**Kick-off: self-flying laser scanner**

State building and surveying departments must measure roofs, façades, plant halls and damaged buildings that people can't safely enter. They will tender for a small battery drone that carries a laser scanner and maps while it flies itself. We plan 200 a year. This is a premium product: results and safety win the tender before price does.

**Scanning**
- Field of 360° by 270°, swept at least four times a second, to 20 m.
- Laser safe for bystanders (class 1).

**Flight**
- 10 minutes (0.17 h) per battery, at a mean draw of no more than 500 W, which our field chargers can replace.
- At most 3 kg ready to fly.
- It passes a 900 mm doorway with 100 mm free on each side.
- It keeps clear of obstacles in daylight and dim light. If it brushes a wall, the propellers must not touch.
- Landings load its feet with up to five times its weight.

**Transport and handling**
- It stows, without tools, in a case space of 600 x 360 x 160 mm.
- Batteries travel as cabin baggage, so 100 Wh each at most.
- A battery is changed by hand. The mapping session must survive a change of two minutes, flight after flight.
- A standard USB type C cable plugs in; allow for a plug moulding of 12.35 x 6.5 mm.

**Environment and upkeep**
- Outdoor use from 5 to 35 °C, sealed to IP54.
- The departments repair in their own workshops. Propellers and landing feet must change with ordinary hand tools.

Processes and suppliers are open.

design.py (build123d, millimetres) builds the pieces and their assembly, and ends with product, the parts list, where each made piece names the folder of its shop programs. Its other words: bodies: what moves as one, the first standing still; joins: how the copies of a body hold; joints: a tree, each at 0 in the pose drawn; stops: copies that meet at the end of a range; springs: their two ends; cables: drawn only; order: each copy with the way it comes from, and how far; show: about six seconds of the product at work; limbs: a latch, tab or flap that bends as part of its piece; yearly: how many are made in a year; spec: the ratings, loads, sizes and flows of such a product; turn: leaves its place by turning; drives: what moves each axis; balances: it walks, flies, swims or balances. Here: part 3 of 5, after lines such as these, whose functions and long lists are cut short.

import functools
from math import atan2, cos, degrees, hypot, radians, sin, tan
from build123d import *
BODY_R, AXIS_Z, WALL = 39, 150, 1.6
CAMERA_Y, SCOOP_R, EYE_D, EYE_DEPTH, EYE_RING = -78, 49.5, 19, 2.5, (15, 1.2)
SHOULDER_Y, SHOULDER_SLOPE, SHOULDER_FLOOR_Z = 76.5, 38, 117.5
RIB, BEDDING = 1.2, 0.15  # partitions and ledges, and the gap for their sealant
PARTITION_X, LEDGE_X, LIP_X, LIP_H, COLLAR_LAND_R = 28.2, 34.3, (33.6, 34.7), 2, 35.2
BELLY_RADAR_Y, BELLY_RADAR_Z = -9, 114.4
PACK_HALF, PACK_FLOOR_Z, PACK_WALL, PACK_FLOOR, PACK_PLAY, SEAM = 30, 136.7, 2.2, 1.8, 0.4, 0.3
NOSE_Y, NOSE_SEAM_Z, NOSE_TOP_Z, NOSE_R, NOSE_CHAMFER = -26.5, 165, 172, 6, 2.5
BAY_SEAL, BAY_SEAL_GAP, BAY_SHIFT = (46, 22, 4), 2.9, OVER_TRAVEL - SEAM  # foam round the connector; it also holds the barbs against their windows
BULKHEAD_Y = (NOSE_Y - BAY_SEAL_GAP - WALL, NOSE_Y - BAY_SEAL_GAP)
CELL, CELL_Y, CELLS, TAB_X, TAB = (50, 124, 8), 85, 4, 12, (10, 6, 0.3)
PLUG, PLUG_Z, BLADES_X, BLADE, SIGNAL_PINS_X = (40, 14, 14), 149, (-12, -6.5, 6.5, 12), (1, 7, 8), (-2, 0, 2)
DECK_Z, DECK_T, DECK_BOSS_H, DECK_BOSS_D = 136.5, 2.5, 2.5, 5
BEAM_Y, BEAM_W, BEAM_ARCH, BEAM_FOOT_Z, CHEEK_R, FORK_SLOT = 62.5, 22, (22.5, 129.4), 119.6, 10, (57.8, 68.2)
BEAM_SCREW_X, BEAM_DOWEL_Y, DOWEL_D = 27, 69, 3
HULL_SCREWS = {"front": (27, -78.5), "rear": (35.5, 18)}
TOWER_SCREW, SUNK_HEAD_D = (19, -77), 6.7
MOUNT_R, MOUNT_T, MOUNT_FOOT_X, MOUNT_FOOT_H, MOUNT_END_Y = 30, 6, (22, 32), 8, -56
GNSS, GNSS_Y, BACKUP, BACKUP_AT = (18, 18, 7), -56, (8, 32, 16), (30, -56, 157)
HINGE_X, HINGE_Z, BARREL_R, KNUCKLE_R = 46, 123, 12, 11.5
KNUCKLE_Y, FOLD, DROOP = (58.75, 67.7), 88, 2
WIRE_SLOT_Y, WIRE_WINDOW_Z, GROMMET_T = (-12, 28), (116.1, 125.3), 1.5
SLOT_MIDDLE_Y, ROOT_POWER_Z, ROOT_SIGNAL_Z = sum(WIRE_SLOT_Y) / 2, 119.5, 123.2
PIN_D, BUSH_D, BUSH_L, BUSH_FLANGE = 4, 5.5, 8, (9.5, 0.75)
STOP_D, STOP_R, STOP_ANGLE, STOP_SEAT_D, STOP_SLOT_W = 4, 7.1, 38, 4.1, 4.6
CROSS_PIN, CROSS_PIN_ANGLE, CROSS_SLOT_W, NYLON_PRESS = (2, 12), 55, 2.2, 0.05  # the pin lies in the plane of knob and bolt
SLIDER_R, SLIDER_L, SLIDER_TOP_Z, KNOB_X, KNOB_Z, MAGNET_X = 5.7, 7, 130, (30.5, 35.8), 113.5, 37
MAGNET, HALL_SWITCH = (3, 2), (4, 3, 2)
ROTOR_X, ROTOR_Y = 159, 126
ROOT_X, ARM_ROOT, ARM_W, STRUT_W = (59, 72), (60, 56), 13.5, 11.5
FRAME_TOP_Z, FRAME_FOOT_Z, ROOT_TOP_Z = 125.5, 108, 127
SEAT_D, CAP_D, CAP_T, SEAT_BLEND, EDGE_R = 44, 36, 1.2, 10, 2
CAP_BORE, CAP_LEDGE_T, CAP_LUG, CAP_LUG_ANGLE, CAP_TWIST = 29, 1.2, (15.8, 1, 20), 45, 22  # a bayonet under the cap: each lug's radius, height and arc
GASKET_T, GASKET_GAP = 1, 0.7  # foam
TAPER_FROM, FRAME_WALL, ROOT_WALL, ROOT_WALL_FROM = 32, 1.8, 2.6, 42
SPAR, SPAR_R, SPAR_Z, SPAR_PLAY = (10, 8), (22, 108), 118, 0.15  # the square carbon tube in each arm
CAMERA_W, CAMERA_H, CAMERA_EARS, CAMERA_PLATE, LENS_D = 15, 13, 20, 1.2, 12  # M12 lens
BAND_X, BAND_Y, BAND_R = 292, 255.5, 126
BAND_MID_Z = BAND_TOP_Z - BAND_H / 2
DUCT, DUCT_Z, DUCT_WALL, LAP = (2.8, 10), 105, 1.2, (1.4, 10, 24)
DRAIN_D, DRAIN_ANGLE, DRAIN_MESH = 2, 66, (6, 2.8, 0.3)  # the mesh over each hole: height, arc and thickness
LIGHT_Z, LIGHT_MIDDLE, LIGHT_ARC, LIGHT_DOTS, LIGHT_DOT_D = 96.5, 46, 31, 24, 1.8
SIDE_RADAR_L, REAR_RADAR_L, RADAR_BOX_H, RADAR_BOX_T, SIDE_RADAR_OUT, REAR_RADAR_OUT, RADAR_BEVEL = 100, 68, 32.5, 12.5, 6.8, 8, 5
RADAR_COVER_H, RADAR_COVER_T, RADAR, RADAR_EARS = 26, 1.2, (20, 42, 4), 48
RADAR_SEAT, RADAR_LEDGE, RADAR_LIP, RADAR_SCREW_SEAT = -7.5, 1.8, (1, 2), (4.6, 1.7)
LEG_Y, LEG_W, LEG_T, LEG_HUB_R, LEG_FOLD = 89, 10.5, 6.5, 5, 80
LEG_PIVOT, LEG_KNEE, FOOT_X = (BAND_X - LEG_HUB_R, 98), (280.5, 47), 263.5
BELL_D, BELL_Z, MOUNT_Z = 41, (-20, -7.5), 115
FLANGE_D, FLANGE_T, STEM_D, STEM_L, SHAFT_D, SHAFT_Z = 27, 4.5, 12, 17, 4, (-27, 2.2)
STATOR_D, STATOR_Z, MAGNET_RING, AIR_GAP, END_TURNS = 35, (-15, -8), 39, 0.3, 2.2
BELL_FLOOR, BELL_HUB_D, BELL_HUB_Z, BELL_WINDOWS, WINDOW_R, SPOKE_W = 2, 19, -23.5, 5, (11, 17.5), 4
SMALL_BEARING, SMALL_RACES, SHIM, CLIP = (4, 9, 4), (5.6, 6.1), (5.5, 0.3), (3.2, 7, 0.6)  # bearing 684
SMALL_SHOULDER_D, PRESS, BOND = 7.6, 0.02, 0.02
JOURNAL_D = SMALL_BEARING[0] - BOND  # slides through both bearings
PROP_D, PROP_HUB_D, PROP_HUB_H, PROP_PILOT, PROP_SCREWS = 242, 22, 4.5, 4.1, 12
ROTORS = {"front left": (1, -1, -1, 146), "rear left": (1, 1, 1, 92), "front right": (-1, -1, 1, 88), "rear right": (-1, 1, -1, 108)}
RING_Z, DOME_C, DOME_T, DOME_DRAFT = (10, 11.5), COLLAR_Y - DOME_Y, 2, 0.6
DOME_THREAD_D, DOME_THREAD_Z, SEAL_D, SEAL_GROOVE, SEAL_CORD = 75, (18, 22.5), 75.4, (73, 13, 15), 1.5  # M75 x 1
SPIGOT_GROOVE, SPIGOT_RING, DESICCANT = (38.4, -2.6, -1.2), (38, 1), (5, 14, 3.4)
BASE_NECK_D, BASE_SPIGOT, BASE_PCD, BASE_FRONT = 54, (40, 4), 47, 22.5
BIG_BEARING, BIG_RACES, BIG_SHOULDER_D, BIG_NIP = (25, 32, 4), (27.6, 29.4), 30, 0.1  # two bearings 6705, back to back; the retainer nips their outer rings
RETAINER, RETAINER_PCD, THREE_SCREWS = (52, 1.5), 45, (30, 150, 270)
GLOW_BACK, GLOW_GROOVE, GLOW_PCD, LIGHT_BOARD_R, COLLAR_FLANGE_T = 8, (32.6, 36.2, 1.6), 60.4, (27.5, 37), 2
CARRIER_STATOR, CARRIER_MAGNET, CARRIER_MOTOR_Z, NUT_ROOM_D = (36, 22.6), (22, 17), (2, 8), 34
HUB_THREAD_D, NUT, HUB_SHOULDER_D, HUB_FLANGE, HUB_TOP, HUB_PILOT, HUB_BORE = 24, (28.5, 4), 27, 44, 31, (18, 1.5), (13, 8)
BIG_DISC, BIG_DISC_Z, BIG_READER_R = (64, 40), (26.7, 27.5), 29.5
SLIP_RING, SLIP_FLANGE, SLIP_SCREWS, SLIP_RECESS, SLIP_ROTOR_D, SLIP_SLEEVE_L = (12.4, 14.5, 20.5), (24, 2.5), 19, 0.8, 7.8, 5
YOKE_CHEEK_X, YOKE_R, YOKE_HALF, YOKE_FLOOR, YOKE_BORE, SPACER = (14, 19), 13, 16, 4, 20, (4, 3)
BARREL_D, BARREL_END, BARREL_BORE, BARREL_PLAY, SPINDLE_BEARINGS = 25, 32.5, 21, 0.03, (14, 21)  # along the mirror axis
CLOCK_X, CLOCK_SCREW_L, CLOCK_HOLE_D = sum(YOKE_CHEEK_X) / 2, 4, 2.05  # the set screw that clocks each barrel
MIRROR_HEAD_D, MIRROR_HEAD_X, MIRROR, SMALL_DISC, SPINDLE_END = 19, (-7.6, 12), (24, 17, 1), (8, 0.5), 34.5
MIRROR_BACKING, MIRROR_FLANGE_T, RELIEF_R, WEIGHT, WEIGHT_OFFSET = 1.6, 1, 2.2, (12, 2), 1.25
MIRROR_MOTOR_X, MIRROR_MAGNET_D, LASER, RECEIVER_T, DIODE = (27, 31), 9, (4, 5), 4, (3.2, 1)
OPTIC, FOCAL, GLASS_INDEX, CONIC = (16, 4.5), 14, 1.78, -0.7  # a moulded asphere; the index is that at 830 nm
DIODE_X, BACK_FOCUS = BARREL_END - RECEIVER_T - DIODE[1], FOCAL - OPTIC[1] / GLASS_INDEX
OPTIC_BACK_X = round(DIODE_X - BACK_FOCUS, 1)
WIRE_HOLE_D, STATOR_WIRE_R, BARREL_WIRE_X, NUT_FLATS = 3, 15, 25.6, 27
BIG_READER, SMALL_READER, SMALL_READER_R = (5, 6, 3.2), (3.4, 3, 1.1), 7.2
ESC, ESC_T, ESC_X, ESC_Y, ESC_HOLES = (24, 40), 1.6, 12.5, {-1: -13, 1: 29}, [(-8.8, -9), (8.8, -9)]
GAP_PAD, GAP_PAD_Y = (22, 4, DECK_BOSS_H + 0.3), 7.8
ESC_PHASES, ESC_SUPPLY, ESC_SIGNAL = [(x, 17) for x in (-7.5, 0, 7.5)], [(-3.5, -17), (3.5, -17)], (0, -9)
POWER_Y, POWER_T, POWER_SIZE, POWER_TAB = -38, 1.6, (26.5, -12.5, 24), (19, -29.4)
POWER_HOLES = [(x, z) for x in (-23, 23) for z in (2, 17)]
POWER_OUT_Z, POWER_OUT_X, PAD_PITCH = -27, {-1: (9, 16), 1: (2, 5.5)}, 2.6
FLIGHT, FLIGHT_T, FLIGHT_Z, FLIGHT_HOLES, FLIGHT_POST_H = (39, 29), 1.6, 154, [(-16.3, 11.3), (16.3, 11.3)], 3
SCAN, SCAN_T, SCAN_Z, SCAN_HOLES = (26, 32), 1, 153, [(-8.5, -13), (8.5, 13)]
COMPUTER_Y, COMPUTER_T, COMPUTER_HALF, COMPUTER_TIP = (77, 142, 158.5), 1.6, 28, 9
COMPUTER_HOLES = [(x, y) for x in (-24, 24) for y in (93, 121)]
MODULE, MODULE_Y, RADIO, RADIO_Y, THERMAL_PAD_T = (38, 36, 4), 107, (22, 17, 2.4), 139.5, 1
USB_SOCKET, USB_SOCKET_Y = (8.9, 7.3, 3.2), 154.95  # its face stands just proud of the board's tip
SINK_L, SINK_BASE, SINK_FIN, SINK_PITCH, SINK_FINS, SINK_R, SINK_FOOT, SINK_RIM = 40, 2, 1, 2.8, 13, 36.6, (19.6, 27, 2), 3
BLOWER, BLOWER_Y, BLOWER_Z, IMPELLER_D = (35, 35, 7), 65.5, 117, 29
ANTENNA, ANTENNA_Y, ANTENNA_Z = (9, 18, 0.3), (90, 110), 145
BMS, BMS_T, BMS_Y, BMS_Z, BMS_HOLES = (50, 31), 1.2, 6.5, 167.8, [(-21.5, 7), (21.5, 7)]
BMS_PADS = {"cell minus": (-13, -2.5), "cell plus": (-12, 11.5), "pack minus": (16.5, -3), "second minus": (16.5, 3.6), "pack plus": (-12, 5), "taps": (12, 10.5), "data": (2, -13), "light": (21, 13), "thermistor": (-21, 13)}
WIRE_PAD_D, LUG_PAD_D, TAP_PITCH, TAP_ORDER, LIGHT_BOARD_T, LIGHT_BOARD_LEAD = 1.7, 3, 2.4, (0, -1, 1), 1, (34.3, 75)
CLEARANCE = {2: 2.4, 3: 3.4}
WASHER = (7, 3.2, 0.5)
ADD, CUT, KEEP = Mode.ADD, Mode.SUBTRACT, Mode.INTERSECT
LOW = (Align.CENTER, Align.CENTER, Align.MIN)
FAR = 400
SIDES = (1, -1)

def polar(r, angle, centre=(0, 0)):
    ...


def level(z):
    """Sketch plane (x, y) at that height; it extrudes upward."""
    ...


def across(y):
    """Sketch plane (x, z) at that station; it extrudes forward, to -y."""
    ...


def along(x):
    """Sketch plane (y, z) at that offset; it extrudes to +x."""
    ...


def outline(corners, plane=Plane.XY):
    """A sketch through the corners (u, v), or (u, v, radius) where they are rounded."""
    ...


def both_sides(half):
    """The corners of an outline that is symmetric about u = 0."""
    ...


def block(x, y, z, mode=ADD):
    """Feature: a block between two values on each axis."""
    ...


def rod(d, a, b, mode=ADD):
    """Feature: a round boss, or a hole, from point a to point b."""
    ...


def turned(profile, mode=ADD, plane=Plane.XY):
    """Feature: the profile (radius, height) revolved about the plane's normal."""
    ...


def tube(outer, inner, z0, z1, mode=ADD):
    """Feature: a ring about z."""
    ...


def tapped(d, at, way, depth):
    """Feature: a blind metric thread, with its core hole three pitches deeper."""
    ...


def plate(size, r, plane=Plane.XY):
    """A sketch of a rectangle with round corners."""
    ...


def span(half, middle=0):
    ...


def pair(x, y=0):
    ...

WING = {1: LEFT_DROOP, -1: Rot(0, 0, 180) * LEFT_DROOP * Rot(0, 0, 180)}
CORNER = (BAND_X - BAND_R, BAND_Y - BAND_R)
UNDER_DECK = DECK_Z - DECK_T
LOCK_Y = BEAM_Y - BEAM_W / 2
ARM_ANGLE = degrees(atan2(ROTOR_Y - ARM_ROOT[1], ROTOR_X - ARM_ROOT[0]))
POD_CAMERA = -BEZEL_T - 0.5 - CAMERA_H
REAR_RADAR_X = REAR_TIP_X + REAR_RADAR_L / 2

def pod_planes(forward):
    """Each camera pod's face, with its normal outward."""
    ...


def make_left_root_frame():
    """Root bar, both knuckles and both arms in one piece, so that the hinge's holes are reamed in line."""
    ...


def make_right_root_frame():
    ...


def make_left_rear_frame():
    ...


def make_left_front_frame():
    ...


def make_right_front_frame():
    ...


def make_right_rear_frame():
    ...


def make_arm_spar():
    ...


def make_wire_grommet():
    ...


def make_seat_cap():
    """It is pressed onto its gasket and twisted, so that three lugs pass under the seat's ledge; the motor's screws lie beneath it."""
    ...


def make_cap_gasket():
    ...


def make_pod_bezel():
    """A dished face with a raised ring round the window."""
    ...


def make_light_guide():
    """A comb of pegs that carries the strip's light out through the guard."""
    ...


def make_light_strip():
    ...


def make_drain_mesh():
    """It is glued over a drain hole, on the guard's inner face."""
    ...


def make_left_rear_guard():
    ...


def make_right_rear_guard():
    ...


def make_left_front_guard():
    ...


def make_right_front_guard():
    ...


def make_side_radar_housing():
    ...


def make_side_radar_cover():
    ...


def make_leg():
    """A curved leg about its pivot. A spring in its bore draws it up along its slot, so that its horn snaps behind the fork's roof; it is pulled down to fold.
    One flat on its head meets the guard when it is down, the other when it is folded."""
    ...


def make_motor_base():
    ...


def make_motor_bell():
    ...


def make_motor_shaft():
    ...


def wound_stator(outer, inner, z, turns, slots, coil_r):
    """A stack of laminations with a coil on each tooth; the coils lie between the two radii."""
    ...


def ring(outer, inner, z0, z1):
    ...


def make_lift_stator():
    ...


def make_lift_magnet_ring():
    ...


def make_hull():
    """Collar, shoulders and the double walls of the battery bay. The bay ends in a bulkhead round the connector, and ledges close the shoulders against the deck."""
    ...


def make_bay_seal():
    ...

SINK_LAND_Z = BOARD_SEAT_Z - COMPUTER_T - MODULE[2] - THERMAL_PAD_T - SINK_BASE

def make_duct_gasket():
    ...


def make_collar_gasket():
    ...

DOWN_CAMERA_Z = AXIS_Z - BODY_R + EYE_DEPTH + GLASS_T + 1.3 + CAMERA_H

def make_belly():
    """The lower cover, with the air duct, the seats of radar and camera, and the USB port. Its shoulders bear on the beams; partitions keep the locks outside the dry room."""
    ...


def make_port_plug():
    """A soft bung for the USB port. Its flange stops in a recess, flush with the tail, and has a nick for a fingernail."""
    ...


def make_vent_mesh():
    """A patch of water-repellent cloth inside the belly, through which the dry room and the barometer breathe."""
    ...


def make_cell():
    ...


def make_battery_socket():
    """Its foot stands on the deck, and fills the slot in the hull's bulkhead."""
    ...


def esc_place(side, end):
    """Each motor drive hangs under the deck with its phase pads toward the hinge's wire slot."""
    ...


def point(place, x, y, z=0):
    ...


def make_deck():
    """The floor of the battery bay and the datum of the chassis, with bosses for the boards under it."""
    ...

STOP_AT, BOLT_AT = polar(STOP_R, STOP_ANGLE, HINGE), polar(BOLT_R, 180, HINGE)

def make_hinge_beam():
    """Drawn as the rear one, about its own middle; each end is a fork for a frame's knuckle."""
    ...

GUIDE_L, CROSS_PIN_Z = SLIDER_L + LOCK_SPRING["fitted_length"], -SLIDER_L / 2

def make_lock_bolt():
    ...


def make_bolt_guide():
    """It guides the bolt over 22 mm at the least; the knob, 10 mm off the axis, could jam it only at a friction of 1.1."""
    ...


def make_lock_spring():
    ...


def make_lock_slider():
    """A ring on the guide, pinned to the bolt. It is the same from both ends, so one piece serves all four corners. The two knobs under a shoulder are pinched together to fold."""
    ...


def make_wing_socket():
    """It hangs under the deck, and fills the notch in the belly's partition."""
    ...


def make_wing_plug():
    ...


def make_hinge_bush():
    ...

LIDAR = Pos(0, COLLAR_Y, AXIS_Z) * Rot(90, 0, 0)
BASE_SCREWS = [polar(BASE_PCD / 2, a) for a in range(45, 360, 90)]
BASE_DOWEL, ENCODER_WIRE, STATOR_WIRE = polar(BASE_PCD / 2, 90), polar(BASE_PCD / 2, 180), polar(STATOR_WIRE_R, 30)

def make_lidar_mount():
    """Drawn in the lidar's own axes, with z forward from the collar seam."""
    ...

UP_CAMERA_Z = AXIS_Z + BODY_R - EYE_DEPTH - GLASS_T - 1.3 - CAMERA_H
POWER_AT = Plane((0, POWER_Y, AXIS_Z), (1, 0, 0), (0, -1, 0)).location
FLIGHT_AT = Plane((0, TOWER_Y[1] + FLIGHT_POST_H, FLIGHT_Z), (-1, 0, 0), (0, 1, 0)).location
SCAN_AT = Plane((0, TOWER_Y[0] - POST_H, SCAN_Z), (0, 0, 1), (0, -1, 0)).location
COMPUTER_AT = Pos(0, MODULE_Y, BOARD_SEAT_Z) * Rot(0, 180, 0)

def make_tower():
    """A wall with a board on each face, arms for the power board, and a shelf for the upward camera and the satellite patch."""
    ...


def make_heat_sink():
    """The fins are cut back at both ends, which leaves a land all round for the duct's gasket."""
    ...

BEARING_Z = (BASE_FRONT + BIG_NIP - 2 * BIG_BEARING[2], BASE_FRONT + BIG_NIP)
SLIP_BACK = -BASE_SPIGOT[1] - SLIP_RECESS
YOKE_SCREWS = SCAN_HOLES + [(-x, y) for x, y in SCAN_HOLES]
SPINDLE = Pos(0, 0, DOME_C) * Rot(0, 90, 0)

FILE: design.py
def lidar_base_profile():
    """Spigot with its seal, neck and head; the head carries the dome's seal and thread, the bore the stator and the two bearings."""
    spigot, neck, land, thread = BASE_SPIGOT[0] / 2 - 0.02, BASE_NECK_D / 2, SEAL_D / 2 - 0.05, DOME_THREAD_D / 2
    back, groove, relief, stator, seat = 0.3 - BASE_SPIGOT[1], SEAL_GROOVE[0] / 2, DOME_THREAD_Z[0] - 2, CARRIER_STATOR[0] / 2, BIG_BEARING[1] / 2
    rear_seal = [(spigot, SPIGOT_GROOVE[1]), *[(SPIGOT_GROOVE[0] / 2, z) for z in SPIGOT_GROOVE[1:]], (spigot, SPIGOT_GROOVE[2])]
    outside = [(spigot - 0.4, back), (spigot, back + 0.4), *rear_seal, (spigot, 0), (neck, 0), (neck, RING_Z[1]), (land, RING_Z[1]), (land, SEAL_GROOVE[1]), (groove, SEAL_GROOVE[1]), (groove, SEAL_GROOVE[2]),
               (land, SEAL_GROOVE[2]), (land, relief), (thread - 0.8, relief), (thread - 0.8, DOME_THREAD_Z[0]), (thread, DOME_THREAD_Z[0]), (thread, BASE_FRONT - 0.7), (thread - 0.7, BASE_FRONT)]
    inside = [(seat + 0.3, BASE_FRONT), (seat, BASE_FRONT - 0.3), (seat, BEARING_Z[0]), (BIG_SHOULDER_D / 2, BEARING_Z[0]), (BIG_SHOULDER_D / 2, BEARING_Z[0] - 1.5),
              (NUT_ROOM_D / 2, BEARING_Z[0] - 1.5), (NUT_ROOM_D / 2, CARRIER_MOTOR_Z[1]), (stator, CARRIER_MOTOR_Z[1]), (stator, back + 0.3), (stator + 0.3, back)]
    return outside + inside


def make_lidar_base():
    with BuildPart() as base:
        turned(lidar_base_profile())
        for place in BASE_SCREWS:
            tapped(3, (*place, 0), (0, 0, 1), 7)
        for a in THREE_SCREWS:
            tapped(2, (*polar(GLOW_PCD / 2, a), RING_Z[1]), (0, 0, 1), 4.5)
            tapped(2, (*polar(RETAINER_PCD / 2, a), BASE_FRONT), (0, 0, -1), 5.2)
        rod(DOWEL_D - PRESS, (*BASE_DOWEL, 0), (*BASE_DOWEL, 5), CUT)
        rod(WIRE_HOLE_D, (*ENCODER_WIRE, 0), (*ENCODER_WIRE, BASE_FRONT), CUT)
    return base.part


def retainer_holes():
    return [(CLEARANCE[2], polar(RETAINER_PCD / 2, a)) for a in THREE_SCREWS] + [(WIRE_HOLE_D, ENCODER_WIRE), (BIG_SHOULDER_D, (0, 0))]


def make_bearing_retainer():
    with BuildPart() as retainer:
        with BuildSketch():
            Circle(RETAINER[0] / 2)
            for d, place in retainer_holes():
                with Locations(place):
                    Circle(d / 2, mode=CUT)
        extrude(amount=RETAINER[1])
    return retainer.part


def dome_radius(z):
    return BODY_R - (z - RING_Z[1]) * tan(radians(DOME_DRAFT))


def dome_mouth():
    """The thread, the bore for the seal and its lead-in, which are turned after moulding."""
    thread, seal, start, end = DOME_THREAD_D / 2, SEAL_D / 2, DOME_THREAD_Z[0] - 1, BASE_FRONT + 1.5
    return [(dome_radius(end) - DOME_T, end), (thread, end), (thread, start), (seal, start), (seal, RING_Z[1] + 0.8), (seal + 0.3, RING_Z[1])]


def dome_form(machined=True):
    """The dome's section: a hemisphere on a skirt with draft."""
    r, mouth = dome_radius(DOME_C), dome_mouth() if machined else [(BODY_R - DOME_T, RING_Z[1])]
    with BuildSketch(Plane.XZ) as section:
        with BuildLine():
            Polyline((r - DOME_T, DOME_C), *mouth, (BODY_R, RING_Z[1]), (r, DOME_C))
            for radius in (r, r - DOME_T):
                CenterArc((0, DOME_C), radius, 0, 90)
            Line((0, DOME_C + r), (0, DOME_C + r - DOME_T))
        make_face()
    return section.sketch


def make_dome_window():
    with BuildPart() as dome:
        revolve(dome_form(), Axis.Z)
    return dome.part


def light_ring_profile():
    """Only the rim shows; the groove in its back takes the light of the LEDs."""
    bore, step, floor = BASE_NECK_D / 2 + 0.1, BODY_R - WALL - 0.2, GLOW_BACK + GLOW_GROOVE[2]
    return [(bore, GLOW_BACK), (GLOW_GROOVE[0], GLOW_BACK), (GLOW_GROOVE[0], floor), (GLOW_GROOVE[1], floor), (GLOW_GROOVE[1], GLOW_BACK), (step, GLOW_BACK), (step, RING_Z[0]), (BODY_R, RING_Z[0]), (BODY_R, RING_Z[1]), (bore, RING_Z[1])]


def three_holes(d):
    """Feature: the holes of the three screws that clamp collar, board and light ring to the lidar base."""
    with PolarLocations(GLOW_PCD / 2, len(THREE_SCREWS), THREE_SCREWS[0]):
        Hole(d / 2)


def make_light_ring():
    with BuildPart() as glow:
        turned(light_ring_profile())
        three_holes(CLEARANCE[2])
    return glow.part


COLLAR_SEAT = GLOW_BACK - LIGHT_BOARD_T - COLLAR_FLANGE_T

def make_collar_ring():
    inner, bore, seat = BODY_R - WALL, BASE_NECK_D / 2 + 0.2, COLLAR_SEAT + COLLAR_FLANGE_T
    with BuildPart() as collar:
        turned([(inner, GASKET_GAP), (BODY_R, GASKET_GAP), (BODY_R, RING_Z[0] - 0.1), (inner, RING_Z[0] - 0.1), (inner, seat), (bore, seat), (bore, COLLAR_SEAT), (inner, COLLAR_SEAT)])
        three_holes(CLEARANCE[2])
        with Locations(polar(*LIGHT_BOARD_LEAD)):
            Hole(3)
        tube(2 * inner + WALL, 2 * COLLAR_LAND_R, GASKET_GAP, GASKET_GAP + RIB)
    return collar.part


def carrier_hub_profile():
    """From the rear: magnet seat, thread for the nut, bearing seat and shoulder, flange for disc and yoke, pilot."""
    magnet, thread, seat, shoulder, pilot = CARRIER_MAGNET[1] / 2 - 0.02, HUB_THREAD_D / 2, BIG_BEARING[0] / 2, HUB_SHOULDER_D / 2, HUB_PILOT[0] / 2 - 0.02
    back, step, top = CARRIER_MOTOR_Z[0] - 1, CARRIER_MOTOR_Z[1], HUB_TOP + HUB_PILOT[1]
    outside = [(magnet - 0.3, back), (magnet, back + 0.3), (magnet, step), (thread - 1.4, step), (thread - 1.4, step + 0.6), (thread, step + 2), (thread, BEARING_Z[0] - 1.5), (thread - 0.8, BEARING_Z[0] - 1.5),
               (thread - 0.8, BEARING_Z[0] + 0.5), (seat - 0.3, BEARING_Z[0] + 0.5), (seat, BEARING_Z[0] + 1), (seat, BEARING_Z[1]), (shoulder, BEARING_Z[1]), (shoulder, BIG_DISC_Z[0]), (BIG_DISC[1] / 2 - 0.02, BIG_DISC_Z[0]),
               (BIG_DISC[1] / 2 - 0.02, BIG_DISC_Z[1]), (HUB_FLANGE / 2, BIG_DISC_Z[1]), (HUB_FLANGE / 2, HUB_TOP), (pilot, HUB_TOP), (pilot, top - 0.3), (pilot - 0.3, top)]
    return outside + [(HUB_BORE[1] / 2, top), (HUB_BORE[1] / 2, SLIP_RING[2] + 0.5), (HUB_BORE[0] / 2, SLIP_RING[2] + 0.5), (HUB_BORE[0] / 2, back)]


def make_carrier_hub():
    with BuildPart() as hub:
        turned(carrier_hub_profile())
        for x, y in YOKE_SCREWS:
            rod(2, (x, y, BIG_DISC_Z[0]), (x, y, HUB_TOP), CUT)
    return hub.part


def carrier_nut_profile(bore=HUB_THREAD_D):
    """Its nose bears on the inner ring alone, and clamps the pair to its ground-in preload."""
    r, nose, step = NUT[0] / 2, NUT_FLATS / 2 - 0.1, NUT[1] - 0.5
    return [(bore / 2, 0), (r, 0), (r, step), (nose, step), (nose, NUT[1]), (bore / 2, NUT[1])]


def make_carrier_nut():
    with BuildPart() as nut:
        turned(carrier_nut_profile())
        block(span(FAR), span(NUT_FLATS / 2), span(FAR), KEEP)
    return nut.part


def yoke_outline(plane=Plane.XY):
    """A cheek from the side: u across, v forward."""
    with BuildSketch(plane) as cheek:
        with Locations((0, DOME_C)):
            Circle(YOKE_R)
        add(outline(both_sides([(0, HUB_TOP), (YOKE_HALF, HUB_TOP), (YOKE_HALF, HUB_TOP + YOKE_FLOOR + 2, 4), (YOKE_R, HUB_TOP + YOKE_FLOOR + 9, 8), (YOKE_R, DOME_C), (0, DOME_C)])))
    return cheek.sketch


def make_yoke():
    """The carrier's fork: one cheek takes the mirror spindle, the other the optics, in one bore."""
    inner, outer = YOKE_CHEEK_X
    with BuildPart() as yoke:
        extrude(yoke_outline(along(-outer)), 2 * outer)
        extrude(outline(both_sides([(0, HUB_TOP + YOKE_FLOOR), (inner, HUB_TOP + YOKE_FLOOR), (inner, FAR), (0, FAR)]), across(FAR / 2)), FAR, mode=CUT)
        rod(YOKE_BORE, (-outer, 0, DOME_C), (outer, 0, DOME_C), CUT)
        rod(HUB_PILOT[0], (0, 0, HUB_TOP), (0, 0, HUB_TOP + YOKE_FLOOR), CUT)
        for x, y in YOKE_SCREWS:
            rod(CLEARANCE[2], (x, y, HUB_TOP), (x, y, HUB_TOP + YOKE_FLOOR), CUT)
        for x in span(CLOCK_X):
            rod(2, (x, 0, DOME_C), (x, 0, FAR), CUT)
    return yoke.part


def barrel_outside():
    """A pilot that slips into a cheek of the yoke, and the body outside it; z runs along the mirror axis."""
    pilot, r = (YOKE_BORE - BARREL_PLAY) / 2, BARREL_D / 2
    return [(pilot - 0.3, YOKE_CHEEK_X[0]), (pilot, YOKE_CHEEK_X[0] + 0.3), (pilot, YOKE_CHEEK_X[1]), (r, YOKE_CHEEK_X[1]), (r, BARREL_END - 0.5), (r - 0.5, BARREL_END)]


def mirror_housing_profile():
    seat, wide, bore = (SMALL_BEARING[1] + BOND) / 2, SMALL_BEARING[2], BARREL_BORE / 2
    first, second = SPINDLE_BEARINGS
    return barrel_outside() + [(bore, BARREL_END), (bore, MIRROR_MOTOR_X[0]), (bore - 0.5, MIRROR_MOTOR_X[0]), (bore - 0.5, second + wide - 1), (seat, second + wide - 1), (seat, second),
                               (SMALL_SHOULDER_D / 2, second), (SMALL_SHOULDER_D / 2, first + wide), (seat, first + wide), (seat, first)]


def lens_barrel_profile():
    lens, bore, seat = OPTIC[0] / 2, BARREL_BORE / 2, OPTIC_BACK_X
    return barrel_outside() + [(bore, BARREL_END), (bore, BARREL_END - RECEIVER_T), (bore - 1, BARREL_END - RECEIVER_T), (bore - 1, YOKE_CHEEK_X[1] + 2), (lens - 0.8, YOKE_CHEEK_X[1] + 2), (lens - 0.8, seat), (lens, seat), (lens, YOKE_CHEEK_X[0])]


CLOCK_FLOOR_R = YOKE_R - CLOCK_SCREW_L


def barrel(profile, hand):
    """With a hole for the wires, and a seat in the pilot for the tip of the set screw."""
    with BuildPart() as part:
        turned(profile)
        rod(WIRE_HOLE_D, (0, 0, BARREL_WIRE_X), (0, hand * BARREL_D, BARREL_WIRE_X), CUT)
        rod(CLOCK_HOLE_D, (hand * CLOCK_FLOOR_R, 0, CLOCK_X), (hand * BARREL_D, 0, CLOCK_X), CUT)
    return part.part


def make_mirror_housing():
    return barrel(mirror_housing_profile(), -1)


def make_lens_barrel():
    return barrel(lens_barrel_profile(), 1)


MIRROR_FACE = Rot(0, -135, 0)


def mirror_rotor_profile():
    r, shaft, disc, back = MIRROR_HEAD_D / 2, JOURNAL_D / 2, SMALL_DISC[0] / 2 - 0.02, MIRROR_HEAD_X[1]
    return [(0, MIRROR_HEAD_X[0]), (r, MIRROR_HEAD_X[0]), (r, back), (disc, back), (disc, back + 1), (SHIM[0] / 2, back + 1), (SHIM[0] / 2, SPINDLE_BEARINGS[0]), (shaft, SPINDLE_BEARINGS[0]),
            (shaft, SPINDLE_END - 0.3), (shaft - 0.3, SPINDLE_END), (0, SPINDLE_END)]


def mirror_relief():
    """What is cut from the head's heavy half, between the mirror's backing and the flange."""
    back, top, out = (MIRROR[2] + MIRROR_BACKING) * 2**0.5, MIRROR_HEAD_X[1] - MIRROR_FLANGE_T, MIRROR_HEAD_D / 2 + 2 * RELIEF_R
    return outline([(0, back, RELIEF_R), (out, back - out, RELIEF_R), (out, top, RELIEF_R), (0, top, RELIEF_R)], across(MIRROR_HEAD_D / 2))


def make_balance_weight():
    """An eccentric on the spindle's far end; with the relief in the head it balances the rotor in two planes."""
    with BuildPart() as weight:
        rod(WEIGHT[0], (WEIGHT_OFFSET, 0, 0), (WEIGHT_OFFSET, 0, WEIGHT[1]))
        Hole((SHAFT_D + BOND) / 2)
    return weight.part


def make_mirror_rotor():
    """Its head is cut at 45 degrees, so that the mirror's face passes through the centre of the dome."""
    with BuildPart() as rotor:
        turned(mirror_rotor_profile())
        extrude(mirror_relief(), MIRROR_HEAD_D, mode=CUT)
        with Locations(MIRROR_FACE * Pos(0, 0, -MIRROR[2])):
            Box(FAR, FAR, FAR, align=LOW, mode=CUT)
    return rotor.part


def make_mirror():
    with BuildPart() as glass:
        with BuildSketch():
            Ellipse(MIRROR[0] / 2, MIRROR[1] / 2)
        extrude(amount=-MIRROR[2])
    return glass.part


def make_receiver_lens():
    """A plano-convex asphere with its vertex toward the mirror, and a hole off its axis for the laser."""
    rim, vertex_r = OPTIC[0] / 2 - 0.02, FOCAL * (GLASS_INDEX - 1)
    sag = lambda r: r**2 / (vertex_r + (vertex_r**2 - (1 + CONIC) * r**2) ** 0.5)
    with BuildPart() as lens:
        with BuildSketch(Plane.XZ):
            with BuildLine():
                Polyline((0, 0), (0, OPTIC[1]), (rim, OPTIC[1]), (rim, sag(rim)))
                Spline(*[(rim * k / 8, sag(rim * k / 8)) for k in range(9)])
            make_face()
        revolve(axis=Axis.Z)
        with Locations((LASER[1], 0)):
            Hole(LASER[0] / 2 + 0.1)
    return lens.part


def make_rangefinder():
    """The receiver's board with its photodiode, and the laser's tube beside the axis."""
    face = BARREL_END - RECEIVER_T
    with BuildPart() as unit:
        rod(BARREL_BORE - 0.04, (0, 0, face), (0, 0, BARREL_END))
        rod(DIODE[0], (0, 0, DIODE_X), (0, 0, face))
        rod(LASER[0], (LASER[1], 0, OPTIC_BACK_X - OPTIC[1] + 0.5), (LASER[1], 0, face))
    return unit.part


def make_slip_ring_body():
    with BuildPart() as body:
        rod(SLIP_FLANGE[0], (0, 0, SLIP_BACK), (0, 0, SLIP_BACK + SLIP_FLANGE[1]))
        rod(SLIP_RING[0], (0, 0, SLIP_BACK), (0, 0, SLIP_RING[1]))
        rod(5.05, (0, 0, 2), (0, 0, SLIP_RING[1]), CUT)
        for x in span(SLIP_SCREWS / 2):
            rod(2, (x, 0, SLIP_BACK), (x, 0, 0), CUT)
    return body.part


def make_slip_ring_rotor():
    with BuildPart() as rotor:
        rod(5, (0, 0, 2.05), (0, 0, SLIP_RING[2]))
        rod(SLIP_ROTOR_D, (0, 0, SLIP_RING[1] + 0.05), (0, 0, SLIP_RING[2]))
    return rotor.part


def make_slip_ring_sleeve():
    """The hub turns the slip ring's rotor through this soft sleeve, which lets it find its own centre."""
    grip = SLIP_ROTOR_D / 2 - 0.25
    with BuildPart() as sleeve:
        turned([(grip + 0.8, 0), (HUB_BORE[0] / 2, 0), (HUB_BORE[0] / 2, SLIP_SLEEVE_L), (grip, SLIP_SLEEVE_L), (grip, 0.8)])
    return sleeve.part


# ======================================================================== boards and bought units
def board_outline(name):
    """Each board's corners (x, y, radius)."""
    box = lambda size, r: [(a * size[0] / 2, b * size[1] / 2, r) for a, b in ((1, -1), (1, 1), (-1, 1), (-1, -1))]
    half, foot, top = POWER_SIZE
    front, taper, tip = (y - MODULE_Y for y in COMPUTER_Y)
    return {"drive": box(ESC, 1.5), "flight": box(FLIGHT, 1.5), "scan": box(SCAN, 1.5), "battery": box(BMS, 1.5),
            "power": both_sides([(*POWER_TAB, 1), (POWER_TAB[0], foot, 1), (half, foot, 1.5), (half, top, 3)]),
            "computer": both_sides([(COMPUTER_HALF, front, 1.5), (COMPUTER_HALF, taper, 4), (COMPUTER_TIP, tip, 2)])}[name]


def bare_board(name, thickness, holes):
    """holes: the places of the screws and of the heavy wires and pins, by diameter."""
    with BuildPart() as board:
        extrude(outline(board_outline(name)), thickness)
        for d, places in holes.items():
            with Locations(*places):
                Hole(d / 2)
    return board.part


def drive_feeds(side, end):
    """Where a drive's plus and minus wires leave the power board; they keep their order from the middle outward."""
    reach = [abs(point(esc_place(side, end), *at).X) for at in ESC_SUPPLY]
    return [side * POWER_OUT_X[end][x == max(reach)] for x in reach]


def make_motor_drive():
    return bare_board("drive", ESC_T, {2.2: ESC_HOLES, WIRE_PAD_D: ESC_PHASES + ESC_SUPPLY})


def make_power_board():
    return bare_board("power", POWER_T, {CLEARANCE[2]: POWER_HOLES, WIRE_PAD_D: [(x, POWER_OUT_Z) for x, _ in sum(map(pair, sum(POWER_OUT_X.values(), ())), [])], LUG_PAD_D: [(x, PLUG_Z - AXIS_Z) for x in BLADES_X]})


def make_flight_board():
    return bare_board("flight", FLIGHT_T, {CLEARANCE[2]: FLIGHT_HOLES})


def make_scan_driver():
    return bare_board("scan", SCAN_T, {CLEARANCE[2]: SCAN_HOLES})


def make_computer_board():
    return bare_board("computer", COMPUTER_T, {2.2: [(x, y - MODULE_Y) for x, y in COMPUTER_HOLES]})


def make_battery_board():
    return bare_board("battery", BMS_T, {CLEARANCE[2]: BMS_HOLES, LUG_PAD_D: [at for name, at in BMS_PADS.items() if name.endswith(("plus", "minus"))]})


def make_light_board():
    with BuildPart() as board:
        tube(2 * LIGHT_BOARD_R[1], 2 * LIGHT_BOARD_R[0], 0, LIGHT_BOARD_T)
        three_holes(2.2)
    return board.part


def unit(size, r=0.5):
    """A bought part that is a plain block, standing on z = 0."""
    with BuildPart() as part:
        extrude(plate(size, r), size[2])
    return part.part


def disc(d, height):
    with BuildPart() as part:
        Cylinder(d / 2, height, align=LOW)
    return part.part


def make_camera():
    """Sensor board with two ears and a coax socket behind it, lens holder and M12 lens."""
    with BuildPart() as camera:
        extrude(plate((CAMERA_W, CAMERA_W), 2), 5)
        extrude(plate((CAMERA_EARS + 4.6, 4.6), 2.2), CAMERA_PLATE)
        turned([(0, -1.5), (1.2, -1.5), (1.2, 1), (LENS_D / 2, 1), (LENS_D / 2, CAMERA_H), (4.2, CAMERA_H), (3.4, CAMERA_H - 1), (2.6, CAMERA_H - 1), (1.5, CAMERA_H - 0.3, 2), (0, CAMERA_H - 0.3)])
        with GridLocations(CAMERA_EARS, 0, 2, 1):
            Hole(1.2)
    return camera.part


def make_radar():
    with BuildPart() as radar:
        extrude(plate(RADAR, 3), RADAR[2])
        extrude(plate((5, RADAR_EARS + 5), 2.4), CAMERA_PLATE)
        with GridLocations(0, RADAR_EARS, 1, 2):
            Hole(1.2)
    return radar.part


def make_blower_housing():
    """Air goes in at the open face and leaves to +y."""
    with BuildPart() as housing:
        extrude(plate(BLOWER, 4), BLOWER[2])
        rod(IMPELLER_D + 2, (0, 0, 0.8), (0, 0, BLOWER[2] - 0.8), CUT)
        block(span(IMPELLER_D / 2 - 2), (0, FAR), (0.8, BLOWER[2] - 0.8), CUT)
        rod(IMPELLER_D - 6, (0, 0, 1), (0, 0, FAR), CUT)
        rod(3, (0, 0, 0), (0, 0, 4))
    return housing.part


def make_blower_impeller():
    with BuildPart() as impeller:
        turned([(1.53, 0.85), (5, 0.85), (5, 1.2), (IMPELLER_D / 2, 1.2), (IMPELLER_D / 2, 1.8), (5, 1.8), (5, 5.6), (0, 5.6), (0, 4.05), (1.53, 4.05)])
        with Locations((0, 0, 1.5)), PolarLocations(IMPELLER_D / 2 - 2.5, 13):
            Box(4.6, 0.6, 4.1, rotation=(0, 0, 20), align=LOW)
    return impeller.part


def make_backup_store():
    with BuildPart() as store:
        with BuildSketch(across(BACKUP[1] / 2)):
            RectangleRounded(BACKUP[0], BACKUP[2], 3)
        extrude(amount=BACKUP[1])
    return store.part


# ======================================================================== standard parts
def screw(d, length, head, socket, point=0.0):
    """A screw with that head profile and a hexagon socket (across flats, floor); a point makes it self-tapping."""
    tip = [(0.1 * d, -length), (d / 2, point - length)] if point else [(0.38 * d, -length), (d / 2, 0.12 * d - length)]
    with BuildPart() as part:
        turned([(0, -length), *tip, *head, (0, head[-1][1])])
        with BuildSketch(level(socket[1])):
            if point:
                Rectangle(socket[0], socket[0] / 4)
                Rectangle(socket[0] / 4, socket[0])
            else:
                RegularPolygon(socket[0] / 2, 6, major_radius=False)
        extrude(amount=head[-1][1] + d, mode=CUT)
    return part.part


def cap_screw(d, length):
    r, key = {2: (1.9, 1.5), 3: (2.75, 2.5)}[d]
    return screw(d, length, [(d / 2, 0), (r, 0), (r, 0.9 * d), (r - 0.08 * d, d)], (key, 0.45 * d))


def button_screw(length):
    return screw(3, length, [(1.5, 0), (2.85, 0), (2.85, 0.25), (2.3, 1.1, 1.5), (1.2, 1.65)], (2, 0.66))


def sunk_screw(length):
    return screw(3, length, [(1.5, 1.5 - SUNK_HEAD_D / 2), (SUNK_HEAD_D / 2, 0)], (2, -1.32))


def tapping_screw(d, length):
    r, high = 0.95 * d, 0.83 * d
    return screw(d, length, [(d / 2, 0), (r, 0), (r, 0.55 * high), (0.66 * r, high)], (d, 0.46 * high), 0.8 * d)


def dowel(d, length):
    with BuildPart() as pin:
        Cylinder(d / 2, length, align=LOW)
        chamfer(pin.edges().filter_by(GeomType.CIRCLE), d / 10)
    return pin.part


def lock_nut():
    with BuildPart() as nut:
        with BuildSketch():
            RegularPolygon(2.75, 6, major_radius=False)
        extrude(amount=2.4)
        turned([(0, 2.4), (2.6, 2.4), (2.2, 4), (0, 4)])
        Hole(1.5)
    return nut.part


def e_clip():
    with BuildPart() as clip:
        tube(CLIP[1], CLIP[0], 0, CLIP[2])
        block((0, FAR), span(0.42 * CLIP[0]), span(FAR), CUT)
    return clip.part


def make_carrier_inner_ring():
    with BuildPart() as race:
        tube(BIG_RACES[0], BIG_BEARING[0], 0, BIG_BEARING[2])
        tube(BIG_RACES[1] - 0.1, BIG_RACES[0], *span(BIG_BEARING[2] / 4, BIG_BEARING[2] / 2))
    return race.part


def set_screw(d, length):
    return screw(d, length, [(d / 2, 0)], (0.45 * d, -0.75 * d))


def o_ring(bore, cord):
    with BuildPart() as seal:
        Torus((bore + cord) / 2, cord / 2)
    return seal.part


# ======================================================================== places
FLIP = Rot(180, 0, 0)
CORNERS = [(side, end) for side, end, *_ in ROTORS.values()]


def aim(at, way):
    return Plane(at, z_dir=way).location


def on_wing(side, x, y, z):
    """A place on a side frame; on the right it is turned round, so that its x points outward."""
    return WING[side] * Pos(side * x, y, z) * Rot(0, 0, 90 - 90 * side)


def on_ledge(box, out):
    """Where the gasket of a radar's cover lies."""
    return box * along(out - RADAR_COVER_T - GASKET_GAP).location


def screws_at(places, holes, z, turn=Location()):
    return [place * Pos(*hole, z) * turn for place in places for hole in holes]


MOTORS = [WING[s] * Pos(s * ROTOR_X, e * ROTOR_Y, MOUNT_Z) for s, e in CORNERS]
BELLS = [place * Rot(0, 0, angle) for place, (*_, angle) in zip(MOTORS, ROTORS.values())]
PROPS = [place * Pos(0, 0, BELL_HUB_Z - PROP_HUB_H / 2) for place in BELLS]
LEGS = [on_wing(s, LEG_PIVOT[0], e * LEG_Y, LEG_PIVOT[1]) for s, e in CORNERS]
LEG_AXES = [WING[s] * aim((s * LEG_PIVOT[0], e * LEG_Y, LEG_PIVOT[1]), (0, e, 0)) for s, e in CORNERS]
LIGHTS = [WING[s] * Pos(s * CORNER[0], e * CORNER[1], LIGHT_Z) * Rot(0, 0, e * (90 - s * (90 - LIGHT_MIDDLE))) for s, e in CORNERS]
DRAINS = [WING[s] * Pos(s * CORNER[0], e * CORNER[1], DUCT_Z - (DUCT[1] - DUCT[0]) / 2) * Rot(0, 0, e * (90 - s * (90 - DRAIN_ANGLE))) for s, e in CORNERS]
PODS = [WING[s] * Plane((s * p.origin.X, p.origin.Y, p.origin.Z), p.x_dir, (s * p.z_dir.X, p.z_dir.Y, 0)).location for s in SIDES for p in pod_planes(s < 0)]
EYES = [Pos(0, CAMERA_Y, AXIS_Z) * Rot(0, 90 - 90 * way, 0) * Pos(0, 0, BODY_R - EYE_DEPTH) for way in SIDES]
CAMERAS = [pod * Pos(0, 0, POD_CAMERA) for pod in PODS] + [Pos(0, CAMERA_Y, UP_CAMERA_Z), Pos(0, CAMERA_Y, DOWN_CAMERA_Z) * Rot(0, 180, 0)]
SIDE_BOXES = [on_wing(s, BAND_X, 0, BAND_MID_Z) for s in SIDES]
REAR_BOX = WING[1] * Pos(REAR_RADAR_X, BAND_Y, BAND_MID_Z) * Rot(0, 0, 90)
RADARS = [box * Pos(out + RADAR_SEAT, 0, 0) * Rot(0, 90, 0) for box, out in zip([*SIDE_BOXES, REAR_BOX], (SIDE_RADAR_OUT, SIDE_RADAR_OUT, REAR_RADAR_OUT))]
BELLY_RADAR = Pos(0, BELLY_RADAR_Y, BELLY_RADAR_Z + RADAR[2]) * Rot(0, 180, 0)
DRIVES = [esc_place(s, e) for s, e in CORNERS]
SLIDER_Y = LOCK_Y - SLIDER_L / 2
LOCKS = [Plane((s * BOLT_AT[0], e * LOCK_Y, BOLT_AT[1]), (s * cos(radians(CROSS_PIN_ANGLE)), 0, sin(radians(CROSS_PIN_ANGLE))), (0, e, 0)).location for s, e in CORNERS]
SPARS = [WING[s] * Pos(s * ROTOR_X, e * ROTOR_Y, SPAR_Z) * Rot(0, 0, 180 + e * (90 - s * (90 - ARM_ANGLE))) for s, e in CORNERS]
CONNECTORS = [Pos(0, SLOT_MIDDLE_Y, 0) * Rot(0, 0, 90 - 90 * s) for s in SIDES]
BLOWER_AT = Pos(0, BLOWER_Y, BLOWER_Z + BLOWER[2]) * Rot(0, 180, 0)
CAPS = [place * Pos(0, 0, FRAME_TOP_Z - CAP_T - MOUNT_Z) * Rot(0, 0, e * (90 - s * (90 - CAP_LUG_ANGLE))) for place, (s, e) in zip(MOTORS, CORNERS)]
OPTICS = LIDAR * Pos(0, 0, DOME_C) * Rot(0, -90, 0)
MIRROR_AT = LIDAR * SPINDLE
SLEEVES = [LIDAR * Pos(*STATOR_WIRE, -MOUNT_T)] + [place * aim((0, hand * BARREL_D / 2, BARREL_WIRE_X), (0, -hand, 0)) for place, hand in ((MIRROR_AT, -1), (OPTICS, 1))]
SLEEVES += [LIDAR * Pos(*ENCODER_WIRE, z) for z in (BASE_FRONT - 1, -MOUNT_T)]
CARRIER_BOARD = LIDAR * Pos(0, 0, HUB_TOP + YOKE_FLOOR + SPACER[1])
BMS_AT = Pos(0, BMS_Y, BMS_Z)
CELL_Z = [PACK_FLOOR_Z + PACK_FLOOR + (k + 0.5) * CELL[2] for k in range(CELLS)]
CELL_TOP_Z = CELL_Z[-1] + CELL[2] / 2
ANTENNAS = [Plane((s * (PACK_HALF + PACK_PLAY + WALL), y, ANTENNA_Z), (0, 0, 1), (s, 0, 0)).location for s in SIDES for y in ANTENNA_Y]
THERMISTOR, THERMISTOR_AT = (2, 4, 1.5), (-21, CELL_Y - CELL[1] / 2 + 6, CELL_TOP_Z)

if __name__ == "__main__":
    inner_684, outer_684 = ring(SMALL_RACES[0], SMALL_BEARING[0], 0, SMALL_BEARING[2]), ring(SMALL_BEARING[1], SMALL_RACES[1], 0, SMALL_BEARING[2])
    bearings_684 = [motor * Pos(0, 0, z) for motor in MOTORS for z in (-SMALL_BEARING[2], -STEM_L)] + [MIRROR_AT * Pos(0, 0, z) for z in SPINDLE_BEARINGS]
    base, bell, shaft, stator, magnets = make_motor_base(), make_motor_bell(), make_motor_shaft(), make_lift_stator(), make_lift_magnet_ring()
    leg, seat_cap, bezel, guide, strip, bush = make_leg(), make_seat_cap(), make_pod_bezel(), make_light_guide(), make_light_strip(), make_hinge_bush()
    side_box, side_cover, radar, camera, drive = make_side_radar_housing(), make_side_radar_cover(), make_radar(), make_camera(), make_motor_drive()
    beam, slider, scan_driver, cell = make_hinge_beam(), make_lock_slider(), make_scan_driver(), make_cell()
    m3_button, m2_short, m2_middle, tapping, long_tapping = button_screw(8), cap_screw(2, 6), cap_screw(2, 8), tapping_screw(2.2, 6.5), tapping_screw(2.2, 9.5)
    washer = ring(WASHER[0], WASHER[1], 0, WASHER[2])
    assembly = Compound(children=[
        Location() * make_deck(),  # Deck-1
        *[Pos(0, e * BEAM_Y, 0) * Rot(0, 0, 90 - 90 * e) * beam for e in (-1, 1)],  # Hinge beam
        *[Pos(x, y, DECK_Z + MOUNT_FOOT_H - 16.2) * dowel(DOWEL_D, 16) for x, y in pair(BEAM_SCREW_X, -BEAM_DOWEL_Y)],  # Front dowel
        *[Pos(x, y, DECK_Z - 8.2) * dowel(DOWEL_D, 8) for x, y in pair(BEAM_SCREW_X, BEAM_DOWEL_Y)] + [LIDAR * Pos(*BASE_DOWEL, -3.5) * dowel(DOWEL_D, 8)],  # Dowel
        *[Pos(x, y, DECK_Z) * sunk_screw(8) for x, y in pair(BEAM_SCREW_X, BEAM_Y)],  # Deck screw
        *[Pos(x, y, DECK_Z + MOUNT_FOOT_H) * cap_screw(3, 16) for x, y in pair(BEAM_SCREW_X, -BEAM_Y)],  # Mount screw
        *[aim((s * HINGE_X, e * (BEAM_Y - BEAM_W / 2), HINGE_Z), (0, e, 0)) * dowel(PIN_D, BEAM_W) for s, e in CORNERS],  # Hinge pin
        *[aim((s * STOP_AT[0], e * (BEAM_Y - BEAM_W / 2), STOP_AT[1]), (0, e, 0)) * dowel(STOP_D, BEAM_W) for s, e in CORNERS],  # Stop pin
        *[Pos(0, e * SLIDER_Y, 0) * Rot(0, 0, 90 - 90 * s) * slider for s, e in CORNERS],  # Lock slider
        *[place * make_lock_bolt() for place in LOCKS],  # Lock bolt
        *[place * aim((-CROSS_PIN[1] / 2, 0, CROSS_PIN_Z), (1, 0, 0)) * dowel(*CROSS_PIN) for place in LOCKS],  # Lock pin
        *[Pos(s * MAGNET_X, e * SLIDER_Y, SLIDER_TOP_Z - MAGNET[1]) * disc(*MAGNET) for s, e in CORNERS],  # Lock magnet
        *[place * make_bolt_guide() for place in LOCKS],  # Bolt guide
        *[place * Pos(0, 0, -GUIDE_L) * make_lock_spring() for place in LOCKS],  # Lock spring
        *[Pos(s * MAGNET_X, e * (SLIDER_Y + HALL_SWITCH[1] / 2), UNDER_DECK) * FLIP * unit(HALL_SWITCH) for s, e in CORNERS],  # Lock sensor
        *[place * make_wing_socket() for place in CONNECTORS],  # Wing socket
        *[place * make_wing_plug() for place in CONNECTORS],  # Wing plug
        *[place * drive for place in DRIVES],  # Motor drive
        *[place * Pos(0, GAP_PAD_Y, -DECK_BOSS_H) * unit(GAP_PAD) for place in DRIVES],  # Gap pad
        *[place * m2_short for place in screws_at(DRIVES, ESC_HOLES, ESC_T)],  # Drive screw
        COMPUTER_AT * make_computer_board(),  # Computer board-1
        COMPUTER_AT * Pos(0, 0, COMPUTER_T) * unit(MODULE),  # Compute module-1
        COMPUTER_AT * Pos(0, RADIO_Y - MODULE_Y, COMPUTER_T) * unit(RADIO),  # Radio module-1
        COMPUTER_AT * Pos(0, USB_SOCKET_Y - MODULE_Y, COMPUTER_T) * unit(USB_SOCKET),  # USB socket-1
        COMPUTER_AT * Pos(0, 0, COMPUTER_T + MODULE[2]) * unit((30, 30, THERMAL_PAD_T + 0.2)),  # Thermal pad-1
        COMPUTER_AT * Pos(0, 0, COMPUTER_T) * make_heat_sink(),  # Heat sink-1
        *[COMPUTER_AT * Pos(x, y - MODULE_Y, COMPUTER_T + SINK_FOOT[2]) * m2_middle for x, y in COMPUTER_HOLES],  # Sink screw
        Location() * make_tower(),  # Tower-1
        *[Pos(x, y, UNDER_DECK) * FLIP * long_tapping for x, y in pair(*TOWER_SCREW)],  # Tower screw

        FLIGHT_AT * make_flight_board(),  # Flight board-1
        POWER_AT * make_power_board(),  # Power board-1
        *[place * scan_driver for place in (SCAN_AT, CARRIER_BOARD)],  # Scan driver
        *[place * tapping for place in screws_at([FLIGHT_AT], FLIGHT_HOLES, FLIGHT_T) + screws_at([SCAN_AT], SCAN_HOLES, SCAN_T) + screws_at([POWER_AT], POWER_HOLES, 0, FLIP) + screws_at([BMS_AT], BMS_HOLES, BMS_T)],  # Board screw
        Pos(0, NOSE_Y, PLUG_Z) * make_battery_socket(),  # Battery socket-1
        Pos(0, GNSS_Y, UP_CAMERA_Z) * unit(GNSS),  # Satellite receiver-1
        *[Pos(s * BACKUP_AT[0], *BACKUP_AT[1:]) * make_backup_store() for s in SIDES],  # Backup store
        Location() * make_hull(),  # Hull-1
        across(BULKHEAD_Y[1] + BAY_SEAL[2]).location * Pos(0, PLUG_Z) * make_bay_seal(),  # Bay seal-1
        *[Pos(x, y, UNDER_DECK) * FLIP * tapping_screw(2.9, 19) for x, y in pair(*HULL_SCREWS["front"])],  # Front hull screw
        *[Pos(x, y, UNDER_DECK) * FLIP * tapping_screw(2.9, 9.5) for x, y in pair(*HULL_SCREWS["rear"])],  # Rear hull screw
        *[place * unit(ANTENNA) for place in ANTENNAS],  # Antenna
        Location() * make_belly(),  # Belly-1
        *[Pos(s * BEAM_SCREW_X, e * BEAM_Y, SHOULDER_FLOOR_Z) * FLIP * m3_button for s, e in CORNERS],  # Belly screw
        Location() * make_vent_mesh(),  # Vent mesh-1
        Pos(0, MODULE_Y, SINK_LAND_Z - GASKET_GAP) * make_duct_gasket(),  # Duct gasket-1
        Location() * make_port_plug(),  # Port plug-1
        BLOWER_AT * make_blower_housing(),  # Blower housing-1
        BLOWER_AT * make_blower_impeller(),  # Blower impeller-1
        # lidar head
        LIDAR * make_lidar_mount(),  # Lidar mount-1
        LIDAR * make_lidar_base(),  # Lidar base-1
        *[place * cap_screw(3, 12) for place in screws_at([LIDAR], BASE_SCREWS, -MOUNT_T, FLIP)],  # Lidar screw
        *[LIDAR * Pos(0, 0, BEARING_Z[0] + k * BIG_BEARING[2]) * ring(BIG_BEARING[1], BIG_RACES[1], 0, BIG_BEARING[2]) for k in (0, 1)],  # Carrier bearing outer ring
        *[LIDAR * Pos(0, 0, BEARING_Z[0] + k * BIG_BEARING[2]) * make_carrier_inner_ring() for k in (0, 1)],  # Carrier bearing inner ring
        LIDAR * Pos(0, 0, BEARING_Z[1]) * make_bearing_retainer(),  # Bearing retainer-1
        *[LIDAR * Pos(*polar(RETAINER_PCD / 2, a), BEARING_Z[1] + RETAINER[1]) * m2_short for a in THREE_SCREWS],  # Retainer screw
        LIDAR * wound_stator(CARRIER_STATOR[0] - 0.04, CARRIER_STATOR[1], CARRIER_MOTOR_Z, 2, 12, (12.6, 16.2)),  # Carrier stator-1
        LIDAR * ring(*CARRIER_MAGNET, *CARRIER_MOTOR_Z),  # Carrier magnet ring-1
        LIDAR * make_carrier_hub(),  # Carrier hub-1
        LIDAR * Pos(0, 0, BEARING_Z[0] - NUT[1]) * make_carrier_nut(),  # Carrier nut-1
        LIDAR * ring(*BIG_DISC, *BIG_DISC_Z),  # Carrier encoder disc-1
        LIDAR * Pos(-BIG_READER_R, 0, BASE_FRONT) * unit(BIG_READER),  # Carrier encoder reader-1
        LIDAR * Pos(BIG_READER_R, 0, BASE_FRONT) * unit(DESICCANT),  # Desiccant-1
        LIDAR * make_slip_ring_body(),  # Slip ring body-1
        LIDAR * make_slip_ring_rotor(),  # Slip ring rotor-1
        LIDAR * Pos(0, 0, SLIP_RING[2] + 0.5 - SLIP_SLEEVE_L) * make_slip_ring_sleeve(),  # Slip ring sleeve-1
        *[place * cap_screw(2, 5) for place in screws_at([LIDAR], pair(SLIP_SCREWS / 2), -MOUNT_T, FLIP)],  # Slip ring screw
        LIDAR * make_yoke(),  # Yoke-1
        *[place * m2_middle for place in screws_at([LIDAR], YOKE_SCREWS[2:], HUB_TOP + YOKE_FLOOR)],  # Yoke screw
        *[place * ring(SPACER[0], 2.2, 0, SPACER[1]) for place in screws_at([LIDAR], SCAN_HOLES, HUB_TOP + YOKE_FLOOR)],  # Spacer
        *[place * cap_screw(2, 12) for place in screws_at([CARRIER_BOARD], SCAN_HOLES, SCAN_T)],  # Long yoke screw
        *[LIDAR * Pos(s * CLOCK_X, 0, DOME_C + YOKE_R) * set_screw(2, CLOCK_SCREW_L) for s in SIDES],  # Barrel screw
        MIRROR_AT * make_mirror_housing(),  # Mirror housing-1
        MIRROR_AT * make_mirror_rotor(),  # Mirror rotor-1
        MIRROR_AT * MIRROR_FACE * make_mirror(),  # Mirror-1
        MIRROR_AT * wound_stator(BARREL_BORE - 0.04, MIRROR_MAGNET_D + 2 * AIR_GAP, MIRROR_MOTOR_X, 1, 9, (5.6, 9.3)),  # Mirror stator-1
        MIRROR_AT * ring(MIRROR_MAGNET_D, SHAFT_D + 0.04, *MIRROR_MOTOR_X),  # Mirror magnet ring-1
        MIRROR_AT * Pos(0, 0, SPINDLE_END - WEIGHT[1]) * make_balance_weight(),  # Balance weight-1
        MIRROR_AT * ring(MIRROR_HEAD_D - 1, SMALL_DISC[0], MIRROR_HEAD_X[1], MIRROR_HEAD_X[1] + SMALL_DISC[1]),  # Mirror encoder disc-1
        MIRROR_AT * Pos(SMALL_READER_R, 0, YOKE_CHEEK_X[0]) * FLIP * unit(SMALL_READER),  # Mirror encoder reader-1
        OPTICS * make_lens_barrel(),  # Lens barrel-1
        OPTICS * Pos(0, 0, OPTIC_BACK_X - OPTIC[1]) * make_receiver_lens(),  # Receiver lens-1
        OPTICS * make_rangefinder(),  # Rangefinder-1
        *[place * ring(WIRE_HOLE_D - 0.04, 2, 0, 3) for place in SLEEVES],  # Wire sleeve
        LIDAR * make_light_ring(),  # Light ring-1
        LIDAR * Pos(0, 0, GLOW_BACK - LIGHT_BOARD_T) * make_light_board(),  # Light board-1
        LIDAR * make_collar_ring(),  # Collar ring-1
        LIDAR * Pos(0, 0, GASKET_GAP - GASKET_T) * make_collar_gasket(),  # Collar gasket-1
        *[LIDAR * Pos(*polar(GLOW_PCD / 2, a), COLLAR_SEAT) * FLIP * cap_screw(2, 10) for a in THREE_SCREWS],  # Collar screw
        LIDAR * Pos(0, 0, sum(SPIGOT_GROOVE[1:]) / 2) * o_ring(*SPIGOT_RING),  # Base seal-1
        LIDAR * Pos(0, 0, sum(SEAL_GROOVE[1:]) / 2) * o_ring(SEAL_GROOVE[0], SEAL_CORD),  # Dome seal-1
        LIDAR * make_dome_window(),  # Dome window-1
        # side frames
        WING[1] * make_left_root_frame(),  # Left root frame-1
        WING[-1] * make_right_root_frame(),  # Right root frame-1
        *[place * make_arm_spar() for place in SPARS],  # Arm spar
        WING[1] * make_left_front_frame(),  # Left front frame-1
        WING[1] * make_left_rear_frame(),  # Left rear frame-1
        WING[-1] * make_right_front_frame(),  # Right front frame-1
        WING[-1] * make_right_rear_frame(),  # Right rear frame-1
        WING[1] * make_left_front_guard(),  # Left front guard-1
        WING[1] * make_left_rear_guard(),  # Left rear guard-1
        WING[-1] * make_right_front_guard(),  # Right front guard-1
        WING[-1] * make_right_rear_guard(),  # Right rear guard-1
        *[aim((s * HINGE_X, e * KNUCKLE_Y[0], HINGE_Z), (0, e, 0)) * bush for s, e in CORNERS],  # Hinge bush
        *[WING[s] * along(s * (ROOT_X[0] + FRAME_WALL / 2) - GROMMET_T / 2).location * Pos(SLOT_MIDDLE_Y, sum(WIRE_WINDOW_Z) / 2) * make_wire_grommet() for s in SIDES],  # Wire grommet
        *[place * seat_cap for place in CAPS],  # Seat cap
        *[place * Pos(0, 0, -GASKET_GAP) * make_cap_gasket() for place in CAPS],  # Cap gasket
        *[place * guide for place in LIGHTS],  # Light guide
        *[place * strip for place in LIGHTS],  # Light strip
        *[place * make_drain_mesh() for place in DRAINS],  # Drain mesh
        *[place * side_box for place in SIDE_BOXES],  # Side radar housing
        *[place * side_cover for place in SIDE_BOXES],  # Side radar cover
